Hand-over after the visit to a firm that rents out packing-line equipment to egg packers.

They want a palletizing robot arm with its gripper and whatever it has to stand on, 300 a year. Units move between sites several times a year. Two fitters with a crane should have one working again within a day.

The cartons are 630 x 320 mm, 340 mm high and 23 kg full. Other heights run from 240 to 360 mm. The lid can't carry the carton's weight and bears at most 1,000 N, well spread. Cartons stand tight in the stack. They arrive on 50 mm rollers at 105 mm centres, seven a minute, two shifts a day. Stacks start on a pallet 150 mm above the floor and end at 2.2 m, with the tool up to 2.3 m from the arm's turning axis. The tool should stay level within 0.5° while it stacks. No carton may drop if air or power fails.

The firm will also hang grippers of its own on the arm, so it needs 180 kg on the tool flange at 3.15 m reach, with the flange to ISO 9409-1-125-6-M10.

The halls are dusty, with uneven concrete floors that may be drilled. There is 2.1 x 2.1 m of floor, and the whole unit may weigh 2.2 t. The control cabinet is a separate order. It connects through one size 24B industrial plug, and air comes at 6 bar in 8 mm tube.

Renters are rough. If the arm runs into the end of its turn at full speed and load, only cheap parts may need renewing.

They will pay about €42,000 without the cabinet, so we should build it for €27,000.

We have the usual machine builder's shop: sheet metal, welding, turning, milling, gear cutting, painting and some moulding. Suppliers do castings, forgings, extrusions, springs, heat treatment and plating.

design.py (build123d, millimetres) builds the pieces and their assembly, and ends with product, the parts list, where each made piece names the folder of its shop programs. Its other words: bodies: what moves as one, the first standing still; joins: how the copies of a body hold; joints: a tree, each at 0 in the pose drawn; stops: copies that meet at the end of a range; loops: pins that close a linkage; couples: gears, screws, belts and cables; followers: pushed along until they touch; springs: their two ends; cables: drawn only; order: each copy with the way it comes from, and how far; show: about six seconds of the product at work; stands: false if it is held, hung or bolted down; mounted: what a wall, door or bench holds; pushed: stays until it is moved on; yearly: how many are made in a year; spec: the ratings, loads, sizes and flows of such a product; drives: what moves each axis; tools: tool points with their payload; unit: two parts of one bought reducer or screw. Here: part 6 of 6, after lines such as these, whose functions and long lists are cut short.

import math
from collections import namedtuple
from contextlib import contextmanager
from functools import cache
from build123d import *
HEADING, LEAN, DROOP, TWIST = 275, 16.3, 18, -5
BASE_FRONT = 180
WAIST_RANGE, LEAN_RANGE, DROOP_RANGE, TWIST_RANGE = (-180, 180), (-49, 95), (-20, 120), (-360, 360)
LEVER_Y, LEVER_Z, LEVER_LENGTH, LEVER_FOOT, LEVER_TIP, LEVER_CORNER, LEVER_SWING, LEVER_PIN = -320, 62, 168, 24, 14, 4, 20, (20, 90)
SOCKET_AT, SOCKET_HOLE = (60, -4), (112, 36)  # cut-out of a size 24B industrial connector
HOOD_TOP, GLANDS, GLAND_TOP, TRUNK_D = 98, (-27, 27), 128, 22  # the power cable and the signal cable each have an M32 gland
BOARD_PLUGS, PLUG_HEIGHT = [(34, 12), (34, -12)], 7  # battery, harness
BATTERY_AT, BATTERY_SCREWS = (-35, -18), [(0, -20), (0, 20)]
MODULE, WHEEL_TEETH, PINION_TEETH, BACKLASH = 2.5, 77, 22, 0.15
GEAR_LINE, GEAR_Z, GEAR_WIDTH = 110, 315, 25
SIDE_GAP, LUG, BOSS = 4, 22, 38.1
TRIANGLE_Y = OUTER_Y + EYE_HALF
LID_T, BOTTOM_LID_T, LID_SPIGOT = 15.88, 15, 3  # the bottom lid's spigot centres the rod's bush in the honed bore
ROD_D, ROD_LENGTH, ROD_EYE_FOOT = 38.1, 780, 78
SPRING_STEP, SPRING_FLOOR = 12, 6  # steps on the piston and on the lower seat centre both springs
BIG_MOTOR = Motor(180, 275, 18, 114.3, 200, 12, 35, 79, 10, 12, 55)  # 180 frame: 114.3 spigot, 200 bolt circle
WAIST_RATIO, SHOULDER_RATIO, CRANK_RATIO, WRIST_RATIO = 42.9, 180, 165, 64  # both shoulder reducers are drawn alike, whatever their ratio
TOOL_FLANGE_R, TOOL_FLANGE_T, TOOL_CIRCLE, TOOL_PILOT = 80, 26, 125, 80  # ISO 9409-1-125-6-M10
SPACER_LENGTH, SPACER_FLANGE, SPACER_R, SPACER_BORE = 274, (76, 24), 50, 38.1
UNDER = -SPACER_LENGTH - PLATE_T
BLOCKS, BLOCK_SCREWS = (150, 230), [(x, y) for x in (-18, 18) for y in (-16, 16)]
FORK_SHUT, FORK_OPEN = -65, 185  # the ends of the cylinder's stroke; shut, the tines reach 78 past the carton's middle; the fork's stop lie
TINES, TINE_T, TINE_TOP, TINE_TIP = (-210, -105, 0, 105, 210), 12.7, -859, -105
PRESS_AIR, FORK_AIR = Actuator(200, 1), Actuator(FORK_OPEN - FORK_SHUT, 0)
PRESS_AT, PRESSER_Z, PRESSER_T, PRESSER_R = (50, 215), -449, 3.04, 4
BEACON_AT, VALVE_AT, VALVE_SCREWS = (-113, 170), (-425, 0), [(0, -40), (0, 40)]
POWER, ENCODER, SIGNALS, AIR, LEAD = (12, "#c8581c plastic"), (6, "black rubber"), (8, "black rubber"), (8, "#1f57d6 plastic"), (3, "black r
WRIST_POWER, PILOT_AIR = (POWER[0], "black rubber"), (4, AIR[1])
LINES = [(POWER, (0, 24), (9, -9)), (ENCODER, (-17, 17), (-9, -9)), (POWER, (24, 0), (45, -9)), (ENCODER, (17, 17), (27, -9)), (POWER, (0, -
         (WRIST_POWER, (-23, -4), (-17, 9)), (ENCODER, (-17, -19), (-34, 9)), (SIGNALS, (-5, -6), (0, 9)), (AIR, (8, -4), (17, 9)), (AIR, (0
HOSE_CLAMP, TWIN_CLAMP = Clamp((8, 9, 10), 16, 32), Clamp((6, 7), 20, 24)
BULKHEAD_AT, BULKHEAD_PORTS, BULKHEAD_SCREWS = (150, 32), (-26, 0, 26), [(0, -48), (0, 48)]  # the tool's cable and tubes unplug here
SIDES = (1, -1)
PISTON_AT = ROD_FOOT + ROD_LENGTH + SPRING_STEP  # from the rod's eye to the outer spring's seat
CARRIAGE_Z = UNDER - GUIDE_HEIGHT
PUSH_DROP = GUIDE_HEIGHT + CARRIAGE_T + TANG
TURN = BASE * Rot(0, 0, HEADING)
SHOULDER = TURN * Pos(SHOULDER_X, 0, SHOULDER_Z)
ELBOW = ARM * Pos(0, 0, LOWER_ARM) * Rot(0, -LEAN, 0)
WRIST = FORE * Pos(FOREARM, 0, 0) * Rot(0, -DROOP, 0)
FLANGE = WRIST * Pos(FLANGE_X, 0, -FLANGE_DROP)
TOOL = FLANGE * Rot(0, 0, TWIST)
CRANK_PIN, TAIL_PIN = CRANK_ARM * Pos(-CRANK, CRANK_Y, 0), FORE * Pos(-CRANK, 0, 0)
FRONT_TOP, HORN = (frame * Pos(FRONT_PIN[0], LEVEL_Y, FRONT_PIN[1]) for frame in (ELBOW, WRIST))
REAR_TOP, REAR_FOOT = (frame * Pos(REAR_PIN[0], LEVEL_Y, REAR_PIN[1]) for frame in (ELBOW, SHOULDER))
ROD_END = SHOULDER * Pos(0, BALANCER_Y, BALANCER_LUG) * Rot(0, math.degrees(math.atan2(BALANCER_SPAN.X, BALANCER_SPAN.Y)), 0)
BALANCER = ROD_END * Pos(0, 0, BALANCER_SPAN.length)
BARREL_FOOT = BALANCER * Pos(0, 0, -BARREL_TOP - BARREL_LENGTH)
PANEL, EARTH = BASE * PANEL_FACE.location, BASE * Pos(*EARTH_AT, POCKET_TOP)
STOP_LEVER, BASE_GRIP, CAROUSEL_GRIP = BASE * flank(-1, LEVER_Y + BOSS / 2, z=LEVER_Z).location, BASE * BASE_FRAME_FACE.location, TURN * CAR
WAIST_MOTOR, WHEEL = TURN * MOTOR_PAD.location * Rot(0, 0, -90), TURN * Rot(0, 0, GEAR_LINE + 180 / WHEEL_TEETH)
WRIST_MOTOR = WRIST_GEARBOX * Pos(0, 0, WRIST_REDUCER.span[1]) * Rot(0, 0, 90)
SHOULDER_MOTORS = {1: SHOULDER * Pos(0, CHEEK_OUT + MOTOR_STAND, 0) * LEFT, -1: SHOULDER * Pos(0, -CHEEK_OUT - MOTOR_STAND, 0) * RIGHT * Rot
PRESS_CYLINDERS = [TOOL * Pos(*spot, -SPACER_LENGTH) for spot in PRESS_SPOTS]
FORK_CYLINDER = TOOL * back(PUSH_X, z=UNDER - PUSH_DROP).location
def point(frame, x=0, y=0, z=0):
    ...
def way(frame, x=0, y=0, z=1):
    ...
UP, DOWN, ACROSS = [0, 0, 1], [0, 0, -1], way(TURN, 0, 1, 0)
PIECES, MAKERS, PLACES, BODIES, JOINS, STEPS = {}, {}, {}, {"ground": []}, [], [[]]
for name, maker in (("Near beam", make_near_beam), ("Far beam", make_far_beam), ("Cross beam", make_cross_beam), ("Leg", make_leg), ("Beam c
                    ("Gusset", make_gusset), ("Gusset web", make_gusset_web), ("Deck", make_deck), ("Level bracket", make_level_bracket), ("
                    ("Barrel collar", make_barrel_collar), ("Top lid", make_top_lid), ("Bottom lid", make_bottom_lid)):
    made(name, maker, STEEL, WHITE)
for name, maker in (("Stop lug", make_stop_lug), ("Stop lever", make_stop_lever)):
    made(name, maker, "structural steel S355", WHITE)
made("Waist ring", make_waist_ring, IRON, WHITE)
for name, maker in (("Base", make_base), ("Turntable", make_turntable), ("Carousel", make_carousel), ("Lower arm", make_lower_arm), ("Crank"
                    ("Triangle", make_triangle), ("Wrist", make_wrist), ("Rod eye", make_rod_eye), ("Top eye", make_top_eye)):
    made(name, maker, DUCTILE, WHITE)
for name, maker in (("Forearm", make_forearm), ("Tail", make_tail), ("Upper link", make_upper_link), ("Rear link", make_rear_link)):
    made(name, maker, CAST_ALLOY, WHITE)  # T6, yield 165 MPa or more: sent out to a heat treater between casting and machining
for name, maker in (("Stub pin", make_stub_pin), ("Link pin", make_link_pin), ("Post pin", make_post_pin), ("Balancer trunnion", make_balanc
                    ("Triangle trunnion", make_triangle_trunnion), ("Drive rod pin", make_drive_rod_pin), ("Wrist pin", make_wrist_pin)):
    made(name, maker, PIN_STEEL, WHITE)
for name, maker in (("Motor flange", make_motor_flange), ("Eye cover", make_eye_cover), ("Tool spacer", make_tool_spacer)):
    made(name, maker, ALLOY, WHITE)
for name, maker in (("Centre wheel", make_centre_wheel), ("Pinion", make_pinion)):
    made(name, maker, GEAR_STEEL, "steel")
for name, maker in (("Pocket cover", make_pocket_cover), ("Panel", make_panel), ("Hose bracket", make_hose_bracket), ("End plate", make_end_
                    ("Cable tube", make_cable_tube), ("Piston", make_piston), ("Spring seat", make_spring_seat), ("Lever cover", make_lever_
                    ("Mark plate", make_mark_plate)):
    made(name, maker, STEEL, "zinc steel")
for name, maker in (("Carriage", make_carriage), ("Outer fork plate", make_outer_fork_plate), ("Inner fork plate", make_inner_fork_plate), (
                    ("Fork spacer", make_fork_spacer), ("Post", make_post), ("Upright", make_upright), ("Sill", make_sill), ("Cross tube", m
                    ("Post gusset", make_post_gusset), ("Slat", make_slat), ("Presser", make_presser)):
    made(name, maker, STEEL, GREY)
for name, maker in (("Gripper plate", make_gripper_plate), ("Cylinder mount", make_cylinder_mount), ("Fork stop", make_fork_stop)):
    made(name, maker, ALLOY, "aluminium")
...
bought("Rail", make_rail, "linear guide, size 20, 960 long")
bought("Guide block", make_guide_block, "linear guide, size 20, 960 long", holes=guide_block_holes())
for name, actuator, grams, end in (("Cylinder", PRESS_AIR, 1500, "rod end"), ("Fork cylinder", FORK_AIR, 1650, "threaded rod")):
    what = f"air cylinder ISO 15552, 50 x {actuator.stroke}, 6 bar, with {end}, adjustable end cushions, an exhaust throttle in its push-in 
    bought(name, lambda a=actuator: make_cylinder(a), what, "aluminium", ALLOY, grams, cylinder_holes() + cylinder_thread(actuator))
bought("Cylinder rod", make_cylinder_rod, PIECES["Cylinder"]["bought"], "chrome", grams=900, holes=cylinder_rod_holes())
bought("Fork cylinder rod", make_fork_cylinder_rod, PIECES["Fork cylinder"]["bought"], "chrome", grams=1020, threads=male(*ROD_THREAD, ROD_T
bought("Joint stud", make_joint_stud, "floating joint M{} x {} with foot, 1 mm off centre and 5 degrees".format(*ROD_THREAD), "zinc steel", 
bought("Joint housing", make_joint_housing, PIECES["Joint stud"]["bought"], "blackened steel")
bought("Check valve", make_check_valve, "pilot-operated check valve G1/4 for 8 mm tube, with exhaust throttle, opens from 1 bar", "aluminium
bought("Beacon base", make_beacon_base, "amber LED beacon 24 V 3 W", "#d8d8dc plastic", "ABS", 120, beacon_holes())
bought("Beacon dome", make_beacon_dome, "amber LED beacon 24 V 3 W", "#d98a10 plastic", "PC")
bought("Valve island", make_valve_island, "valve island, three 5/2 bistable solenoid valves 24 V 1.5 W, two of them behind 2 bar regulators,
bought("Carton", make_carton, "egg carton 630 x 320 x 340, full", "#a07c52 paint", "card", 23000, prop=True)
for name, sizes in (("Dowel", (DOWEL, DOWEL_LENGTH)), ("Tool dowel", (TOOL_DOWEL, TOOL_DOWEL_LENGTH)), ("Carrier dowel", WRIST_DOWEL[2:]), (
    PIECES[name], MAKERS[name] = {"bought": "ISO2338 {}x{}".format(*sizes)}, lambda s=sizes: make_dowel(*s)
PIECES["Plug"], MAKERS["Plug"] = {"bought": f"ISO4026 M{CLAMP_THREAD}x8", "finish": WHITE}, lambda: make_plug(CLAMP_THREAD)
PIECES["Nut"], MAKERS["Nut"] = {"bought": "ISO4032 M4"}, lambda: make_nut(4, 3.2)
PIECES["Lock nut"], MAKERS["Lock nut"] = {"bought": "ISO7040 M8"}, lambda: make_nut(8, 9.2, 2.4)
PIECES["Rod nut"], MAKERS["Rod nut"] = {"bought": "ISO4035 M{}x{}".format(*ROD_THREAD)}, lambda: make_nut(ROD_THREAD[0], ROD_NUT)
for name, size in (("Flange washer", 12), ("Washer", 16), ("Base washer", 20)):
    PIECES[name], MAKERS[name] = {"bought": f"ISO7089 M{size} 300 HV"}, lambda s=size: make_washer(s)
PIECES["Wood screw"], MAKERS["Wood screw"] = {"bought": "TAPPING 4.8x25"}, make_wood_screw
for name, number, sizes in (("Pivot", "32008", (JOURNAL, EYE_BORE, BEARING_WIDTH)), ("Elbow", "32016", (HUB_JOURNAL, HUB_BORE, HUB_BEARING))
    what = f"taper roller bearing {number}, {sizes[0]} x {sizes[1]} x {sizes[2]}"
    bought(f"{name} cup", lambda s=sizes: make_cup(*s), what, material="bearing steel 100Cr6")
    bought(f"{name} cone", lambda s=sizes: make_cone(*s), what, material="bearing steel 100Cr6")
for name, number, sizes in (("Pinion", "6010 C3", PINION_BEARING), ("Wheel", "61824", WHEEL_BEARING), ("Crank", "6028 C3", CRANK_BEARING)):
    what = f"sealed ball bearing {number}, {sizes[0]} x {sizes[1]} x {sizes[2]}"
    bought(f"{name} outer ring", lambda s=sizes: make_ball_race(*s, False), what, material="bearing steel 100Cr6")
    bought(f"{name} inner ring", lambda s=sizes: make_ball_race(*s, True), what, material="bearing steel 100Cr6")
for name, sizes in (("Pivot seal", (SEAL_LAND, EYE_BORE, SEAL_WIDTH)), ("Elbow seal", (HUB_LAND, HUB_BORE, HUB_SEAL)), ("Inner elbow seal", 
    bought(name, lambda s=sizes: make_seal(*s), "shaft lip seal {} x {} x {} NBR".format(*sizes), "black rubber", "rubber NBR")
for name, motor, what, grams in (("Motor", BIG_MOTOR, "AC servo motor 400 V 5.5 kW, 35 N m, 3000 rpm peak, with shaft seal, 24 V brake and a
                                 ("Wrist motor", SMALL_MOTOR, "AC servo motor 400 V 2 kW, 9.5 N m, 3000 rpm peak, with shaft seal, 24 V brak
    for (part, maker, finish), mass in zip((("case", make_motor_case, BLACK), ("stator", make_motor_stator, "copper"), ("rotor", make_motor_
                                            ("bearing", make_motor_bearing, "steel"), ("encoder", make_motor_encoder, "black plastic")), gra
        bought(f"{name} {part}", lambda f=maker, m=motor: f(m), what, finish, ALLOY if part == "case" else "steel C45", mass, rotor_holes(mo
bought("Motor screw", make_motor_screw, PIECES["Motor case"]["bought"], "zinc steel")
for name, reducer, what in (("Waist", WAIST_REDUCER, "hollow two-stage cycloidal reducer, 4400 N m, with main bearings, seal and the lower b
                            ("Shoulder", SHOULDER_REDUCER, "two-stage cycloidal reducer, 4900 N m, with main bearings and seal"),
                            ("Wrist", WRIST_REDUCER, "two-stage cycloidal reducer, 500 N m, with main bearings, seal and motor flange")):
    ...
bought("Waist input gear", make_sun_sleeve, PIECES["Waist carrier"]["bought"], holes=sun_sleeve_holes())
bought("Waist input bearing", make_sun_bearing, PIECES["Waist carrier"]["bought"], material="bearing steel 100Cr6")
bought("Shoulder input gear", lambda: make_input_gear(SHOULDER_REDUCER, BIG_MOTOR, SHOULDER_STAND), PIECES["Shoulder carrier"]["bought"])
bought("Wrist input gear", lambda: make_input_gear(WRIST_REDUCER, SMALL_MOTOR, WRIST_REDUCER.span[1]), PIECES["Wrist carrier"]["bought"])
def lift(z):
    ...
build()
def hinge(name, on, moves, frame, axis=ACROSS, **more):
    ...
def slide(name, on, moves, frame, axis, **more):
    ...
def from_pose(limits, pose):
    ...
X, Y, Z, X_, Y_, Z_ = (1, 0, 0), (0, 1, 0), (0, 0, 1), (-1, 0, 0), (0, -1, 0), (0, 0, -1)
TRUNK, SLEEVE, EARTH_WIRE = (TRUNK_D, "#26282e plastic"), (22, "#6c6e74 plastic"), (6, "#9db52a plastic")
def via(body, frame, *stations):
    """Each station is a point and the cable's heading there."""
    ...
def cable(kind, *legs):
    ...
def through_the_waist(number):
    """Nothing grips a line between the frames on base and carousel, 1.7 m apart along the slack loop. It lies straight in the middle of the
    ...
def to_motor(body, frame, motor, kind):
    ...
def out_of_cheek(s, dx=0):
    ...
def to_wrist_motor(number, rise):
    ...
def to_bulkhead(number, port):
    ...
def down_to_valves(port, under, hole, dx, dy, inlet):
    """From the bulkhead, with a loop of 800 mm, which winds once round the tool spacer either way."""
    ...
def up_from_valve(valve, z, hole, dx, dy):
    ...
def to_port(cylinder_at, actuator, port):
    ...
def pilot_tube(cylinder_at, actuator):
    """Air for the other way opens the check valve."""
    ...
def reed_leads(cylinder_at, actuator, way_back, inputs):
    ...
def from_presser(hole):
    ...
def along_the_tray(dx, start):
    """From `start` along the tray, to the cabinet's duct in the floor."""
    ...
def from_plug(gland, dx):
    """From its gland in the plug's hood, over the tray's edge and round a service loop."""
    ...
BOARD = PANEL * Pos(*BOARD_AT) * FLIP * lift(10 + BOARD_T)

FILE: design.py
CABLES = [
    cable(POWER, through_the_waist(0), via("carousel", TURN, ((215, 40, 500), (0, 0.5, 1)), ((128, 110, 640), (-0.1, 0.3, 1))), to_motor("carousel", WAIST_MOTOR, BIG_MOTOR, POWER)),
    cable(ENCODER, through_the_waist(1), via("carousel", TURN, ((200, 26, 500), (0, 0.5, 1)), ((92, 84, 640), (-0.3, 0.3, 1)), ((50, 120, 750), (-0.5, 1, 0.1))), to_motor("carousel", WAIST_MOTOR, BIG_MOTOR, ENCODER)),
    cable(POWER, through_the_waist(2), out_of_cheek(1, -3), via("carousel", TURN, ((332, 563, 600), Z)), to_motor("carousel", SHOULDER_MOTORS[1], BIG_MOTOR, POWER)),
    cable(ENCODER, through_the_waist(3), out_of_cheek(1, 6), via("carousel", TURN, ((301, 604, 610), Z)), to_motor("carousel", SHOULDER_MOTORS[1], BIG_MOTOR, ENCODER)),
    cable(POWER, through_the_waist(4), out_of_cheek(-1, -3), via("carousel", TURN, ((160, -563, 690), Z)), to_motor("carousel", SHOULDER_MOTORS[-1], BIG_MOTOR, POWER)),
    cable(ENCODER, through_the_waist(5), out_of_cheek(-1, 6), via("carousel", TURN, ((240, -600, 660), (0.5, 0, 1))), to_motor("carousel", SHOULDER_MOTORS[-1], BIG_MOTOR, ENCODER)),
    cable(WRIST_POWER, to_wrist_motor(6, [((184, -42, -58), Z), ((172, -24, -8), Z)])),
    cable(ENCODER, to_wrist_motor(7, [((176, -64, -66), Z), ((190, -54, 20), (0.3, 0, 1))])),
    *(cable(LINES[number][0], to_bulkhead(number, port)) for number, port in zip(HOSE_CLAMP.lines, BULKHEAD_PORTS)),
    cable(SIGNALS, down_to_valves(BULKHEAD_PORTS[0], 40, 1, -8, -4, -48)),
    cable(AIR, down_to_valves(BULKHEAD_PORTS[1], 16, 0, -12, -2, 42)),
    cable(AIR, down_to_valves(BULKHEAD_PORTS[2], 16, 0, -10, 8, 51)),
    cable(AIR, up_from_valve(1, 36, 0, 1, 12), via("tool", TOOL, ((-255, 135, -200), (0.5, 0.8, 0)), ((-130, 234, -250), (1, 0, -0.2))), to_port(PRESS_CYLINDERS[0], PRESS_AIR, 0)),
    cable(AIR, up_from_valve(1, 50, 0, 11, 5), via("tool", TOOL, ((-215, 150, -85), (0.6, 0.45, 0.65))), to_port(PRESS_CYLINDERS[0], PRESS_AIR, 1)),
    cable(AIR, up_from_valve(-1, 36, 1, 3, -11), via("tool", TOOL, ((-225, 20, -70), (0.7, 0.6, 0.3)), ((-20, 125, -45), X), ((135, 50, -150), (0.2, -0.7, -0.6)), ((20, -120, -245), (-1, -0.2, 0)),
                                                    ((-100, -165, -252), Y_)), to_port(PRESS_CYLINDERS[1], PRESS_AIR, 0)),
    cable(AIR, up_from_valve(-1, 50, 1, 11, 2), via("tool", TOOL, ((-215, -150, -85), (0.6, -0.45, 0.65))), to_port(PRESS_CYLINDERS[1], PRESS_AIR, 1)),
    *(cable(AIR, via("tool", TOOL, ((VALVE_AT[0] + 30, 0, UNDER - z), X), *path), to_port(FORK_CYLINDER, FORK_AIR, port))
      for port, z, path in ((0, 50, [((-340, 70, UNDER - 68), (0.6, 1, 0)), ((-10, 98, UNDER - PUSH_DROP), X)]), (1, 36, [((-352, 55, UNDER - 52), (0.2, 1, 0)), ((-326, 84, UNDER - 48), X)]))),
    *(pilot_tube(at, PRESS_AIR) for at in PRESS_CYLINDERS),
    pilot_tube(FORK_CYLINDER, FORK_AIR),
    *reed_leads(PRESS_CYLINDERS[0], PRESS_AIR, from_presser(0), (32, 26)),
    *reed_leads(PRESS_CYLINDERS[1], PRESS_AIR, from_presser(1), (-32, -26)),
    *reed_leads(FORK_CYLINDER, FORK_AIR, lambda d: [((-305, 42, UNDER - 76 - d), X_), ((-350, 10 - 2 * d, UNDER - 40), Z)], (10, 4)),
    cable(LEAD, via("tool", TOOL, ((VALVE_AT[0] + 45, 20, UNDER - 12), X), ((-292, 46, UNDER + 12), Z), ((-230, 100, -240), (1, 1, -0.2)), ((BEACON_AT[0] - 36, BEACON_AT[1], 16 - SPACER_LENGTH), X))),
    cable(LEAD, via("ground", PANEL, ((*BATTERY_AT, -20), Z_)), via("ground", BOARD, ((*BOARD_PLUGS[0], PLUG_HEIGHT), Z_))),
    cable(LEAD, via("ground", BOARD, ((*BOARD_PLUGS[1], PLUG_HEIGHT), Z)), via("ground", PANEL, ((-30, 12, -60), X), ((SOCKET_AT[0] - 48, SOCKET_AT[1] + 12, -22), Z))),
    *(cable(SLEEVE, out_of_cheek(s)) for s in SIDES),
    *(cable(TRUNK, from_plug(gland, dx)) for gland, dx in zip(GLANDS, (-14, 14))),
    cable(EARTH_WIRE, via("ground", EARTH, ((28, 0, 3.6), X), ((66, 50, -70), (0, 0.3, -1)), ((130, 130, -188), (1, 1, 0))), along_the_tray(-42, 470)),
]

product = {
    "name": "Four-axis palletizing robot with fork gripper",
    "yearly": 300,
    "pieces": PIECES,
    "bodies": BODIES,
    "joins": JOINS,
    "joints": [
        hinge("waist", "ground", "carousel", TURN, UP, range=from_pose(WAIST_RANGE, HEADING - BASE_FRONT)),
        # The controller keeps the arms 45 to 144 degrees apart, so shoulder and crank each reach the ends of their range only with the other's help
        hinge("shoulder", "carousel", "lower arm", SHOULDER, range=from_pose(LEAN_RANGE, LEAN)),
        hinge("crank", "carousel", "crank", SHOULDER, range=from_pose(DROOP_RANGE, DROOP), after={"shoulder": 40}),
        hinge("elbow", "lower arm", "forearm", ELBOW),
        hinge("crank pin", "crank", "drive rod", CRANK_PIN),
        hinge("triangle", "lower arm", "triangle", ELBOW * Pos(0, TRIANGLE_Y, 0)),
        hinge("rear link", "carousel", "rear link", REAR_FOOT),
        hinge("upper link", "triangle", "upper link", FRONT_TOP),
        hinge("wrist", "forearm", "wrist", WRIST),
        hinge("flange", "wrist", "tool", FLANGE, UP, range=from_pose(TWIST_RANGE, TWIST)),
        hinge("balancer", "lower arm", "barrel", BALANCER),
        hinge("stop lever", "ground", "stop lever", STOP_LEVER * lift(BOSS / 2), [0, 1, 0], range=[-LEVER_SWING, LEVER_SWING]),
        slide("balancer rod", "barrel", "piston", ROD_END * lift(ROD_EYE_FOOT + 70), way(ROD_END, z=-1), range=[-15, 292]),
        hinge("centre wheel", "carousel", "centre wheel", TURN * lift(GEAR_Z), UP),
        hinge("waist rotor", "carousel", "waist rotor", WAIST_MOTOR, UP),
        hinge("shoulder rotor", "carousel", "lower arm rotor", SHOULDER_MOTORS[1]),
        hinge("crank rotor", "carousel", "crank rotor", SHOULDER_MOTORS[-1]),
        hinge("wrist rotor", "wrist", "wrist rotor", WRIST_MOTOR, UP),
        slide("fork", "tool", "fork", TOOL * Pos(BLOCKS[0], 0, CARRIAGE_Z), way(TOOL, 1, 0, 0), range=[FORK_SHUT, FORK_OPEN]),
        slide("presser", "tool", "presser", TOOL * Pos(PRESS_AT[0], 0, UNDER), DOWN, range=[0, PRESS_AIR.stroke]),
        slide("carton", "tool", "carton", TOOL * Pos(-90, 0, TINE_TOP), way(TOOL, -1, 0, 0), range=[0, 400], loose=True),  # it lies on the tines, and the presser holds it
    ],
    "stops": [{"joint": "stop lever", "at": s * LEVER_SWING, "between": ["Stop lever-1", "Base-1"]} for s in SIDES],
    "followers": [{"joint": "stop lever", "between": ["Stop lever-1", "Lug pad-1", "Lug pad-2"], "pushed": True}],
    "loops": [
        {"between": ["drive rod", "forearm"], "at": point(TAIL_PIN), "axis": ACROSS},
        {"between": ["rear link", "triangle"], "at": point(REAR_TOP), "axis": ACROSS},
        {"between": ["upper link", "wrist"], "at": point(HORN), "axis": ACROSS},
        {"between": ["piston", "carousel"], "at": point(ROD_END), "axis": ACROSS},
    ],
    "couples": [
        {"follows": "centre wheel", "drive": "waist", "ratio": WAIST_RATIO, "between": ["Waist input gear-1", "Waist carrier-1"], "unit": True},
        {"follows": "waist rotor", "drive": "centre wheel", "ratio": -WHEEL_TEETH / PINION_TEETH, "between": ["Pinion-1", "Centre wheel-1"]},
        {"follows": "shoulder rotor", "drive": "shoulder", "ratio": SHOULDER_RATIO, "between": ["Shoulder input gear-1", "Shoulder carrier-1"], "unit": True},
        {"follows": "crank rotor", "drive": "crank", "ratio": CRANK_RATIO, "between": ["Shoulder input gear-2", "Shoulder carrier-2"], "unit": True},
        {"follows": "wrist rotor", "drive": "flange", "ratio": WRIST_RATIO, "between": ["Wrist input gear-1", "Wrist carrier-1"], "unit": True},
    ],
    "springs": [{"copy": f"{spring}-1", "from": ["barrel", point(BARREL_FOOT, z=LID_SPIGOT + SPRING_FLOOR + inset)], "to": ["piston", point(ROD_END, z=PISTON_AT - inset)]}
                for spring, inset in (("Outer spring", 0), ("Inner spring", SPRING_STEP))],

    # Rated: 35 N m (9.5 at the wrist) x ratio x 0.8. Speed: 3000 rpm / ratio. Cylinders: their air on a bore of 50.
    # The parallelograms share the load out: 180 kg at the flange ask at most 3000 N m of the shoulder, with its balancer, and 3300 N m of the crank.
    "drives": [
        {"joint": "waist", "by": ["Motor case-1", "Motor rotor-1"], "rated": 4200, "peak": 10500, "speed": 120, "brake": True},
        {"joint": "shoulder", "by": ["Motor case-2", "Motor rotor-2"], "rated": 4900, "peak": 12200, "speed": 100, "brake": True},
        {"joint": "crank", "by": ["Motor case-3", "Motor rotor-3"], "rated": 4600, "peak": 11500, "speed": 109, "brake": True},
        {"joint": "flange", "by": ["Wrist motor case-1", "Wrist motor rotor-1"], "rated": 480, "peak": 1200, "speed": 280, "brake": True},
        {"joint": "presser", "by": ["Cylinder-1", "Cylinder rod-1"], "rated": 700, "peak": 785, "speed": 300},  # Cylinder-2 gives half of this
        {"joint": "fork", "by": ["Fork cylinder-1", "Fork cylinder rod-1"], "rated": 980, "peak": 1170, "speed": 400},
    ],
    "tools": [{"on": "Tool flange-1", "at": point(FLANGE), "payload_kg": 180}],
    "cables": CABLES,
    "order": STEPS[0],
    "show": [
        {"move": {"presser": 69, "fork": FORK_SHUT}, "seconds": 0.4},
        {"move": {"shoulder": -18, "crank": -18}, "seconds": 1},
        {"move": {"waist": -90, "flange": 90}, "seconds": 1.3},
        {"move": {"shoulder": 35, "crank": 32}, "seconds": 1.2},
        {"move": {"presser": 0, "fork": FORK_OPEN}, "seconds": 0.6},
        {"move": {"fork": 0}, "seconds": 0.5},
        {"move": {"waist": 0, "shoulder": 0, "crank": 0, "flange": 0}, "seconds": 1.5},
    ],
    "stands": False,
    "mounted": ["Foot plate-1", "Foot plate-2", "Foot plate-3"],
    # Each of the five tines takes a fifth of the carton and of the presser's force.
    "spec": {"grams": 1955000, "mates": [["Tool flange-1", f"PCD {TOOL_CIRCLE}"]],
             "loads": [{"on": "Tool flange-1", "newtons": 1766, "way": DOWN}, {"on": "Tine-3", "newtons": 200, "way": DOWN, "at": point(TOOL, TINE_TIP + 20, 0, TINE_TOP)}]},
}
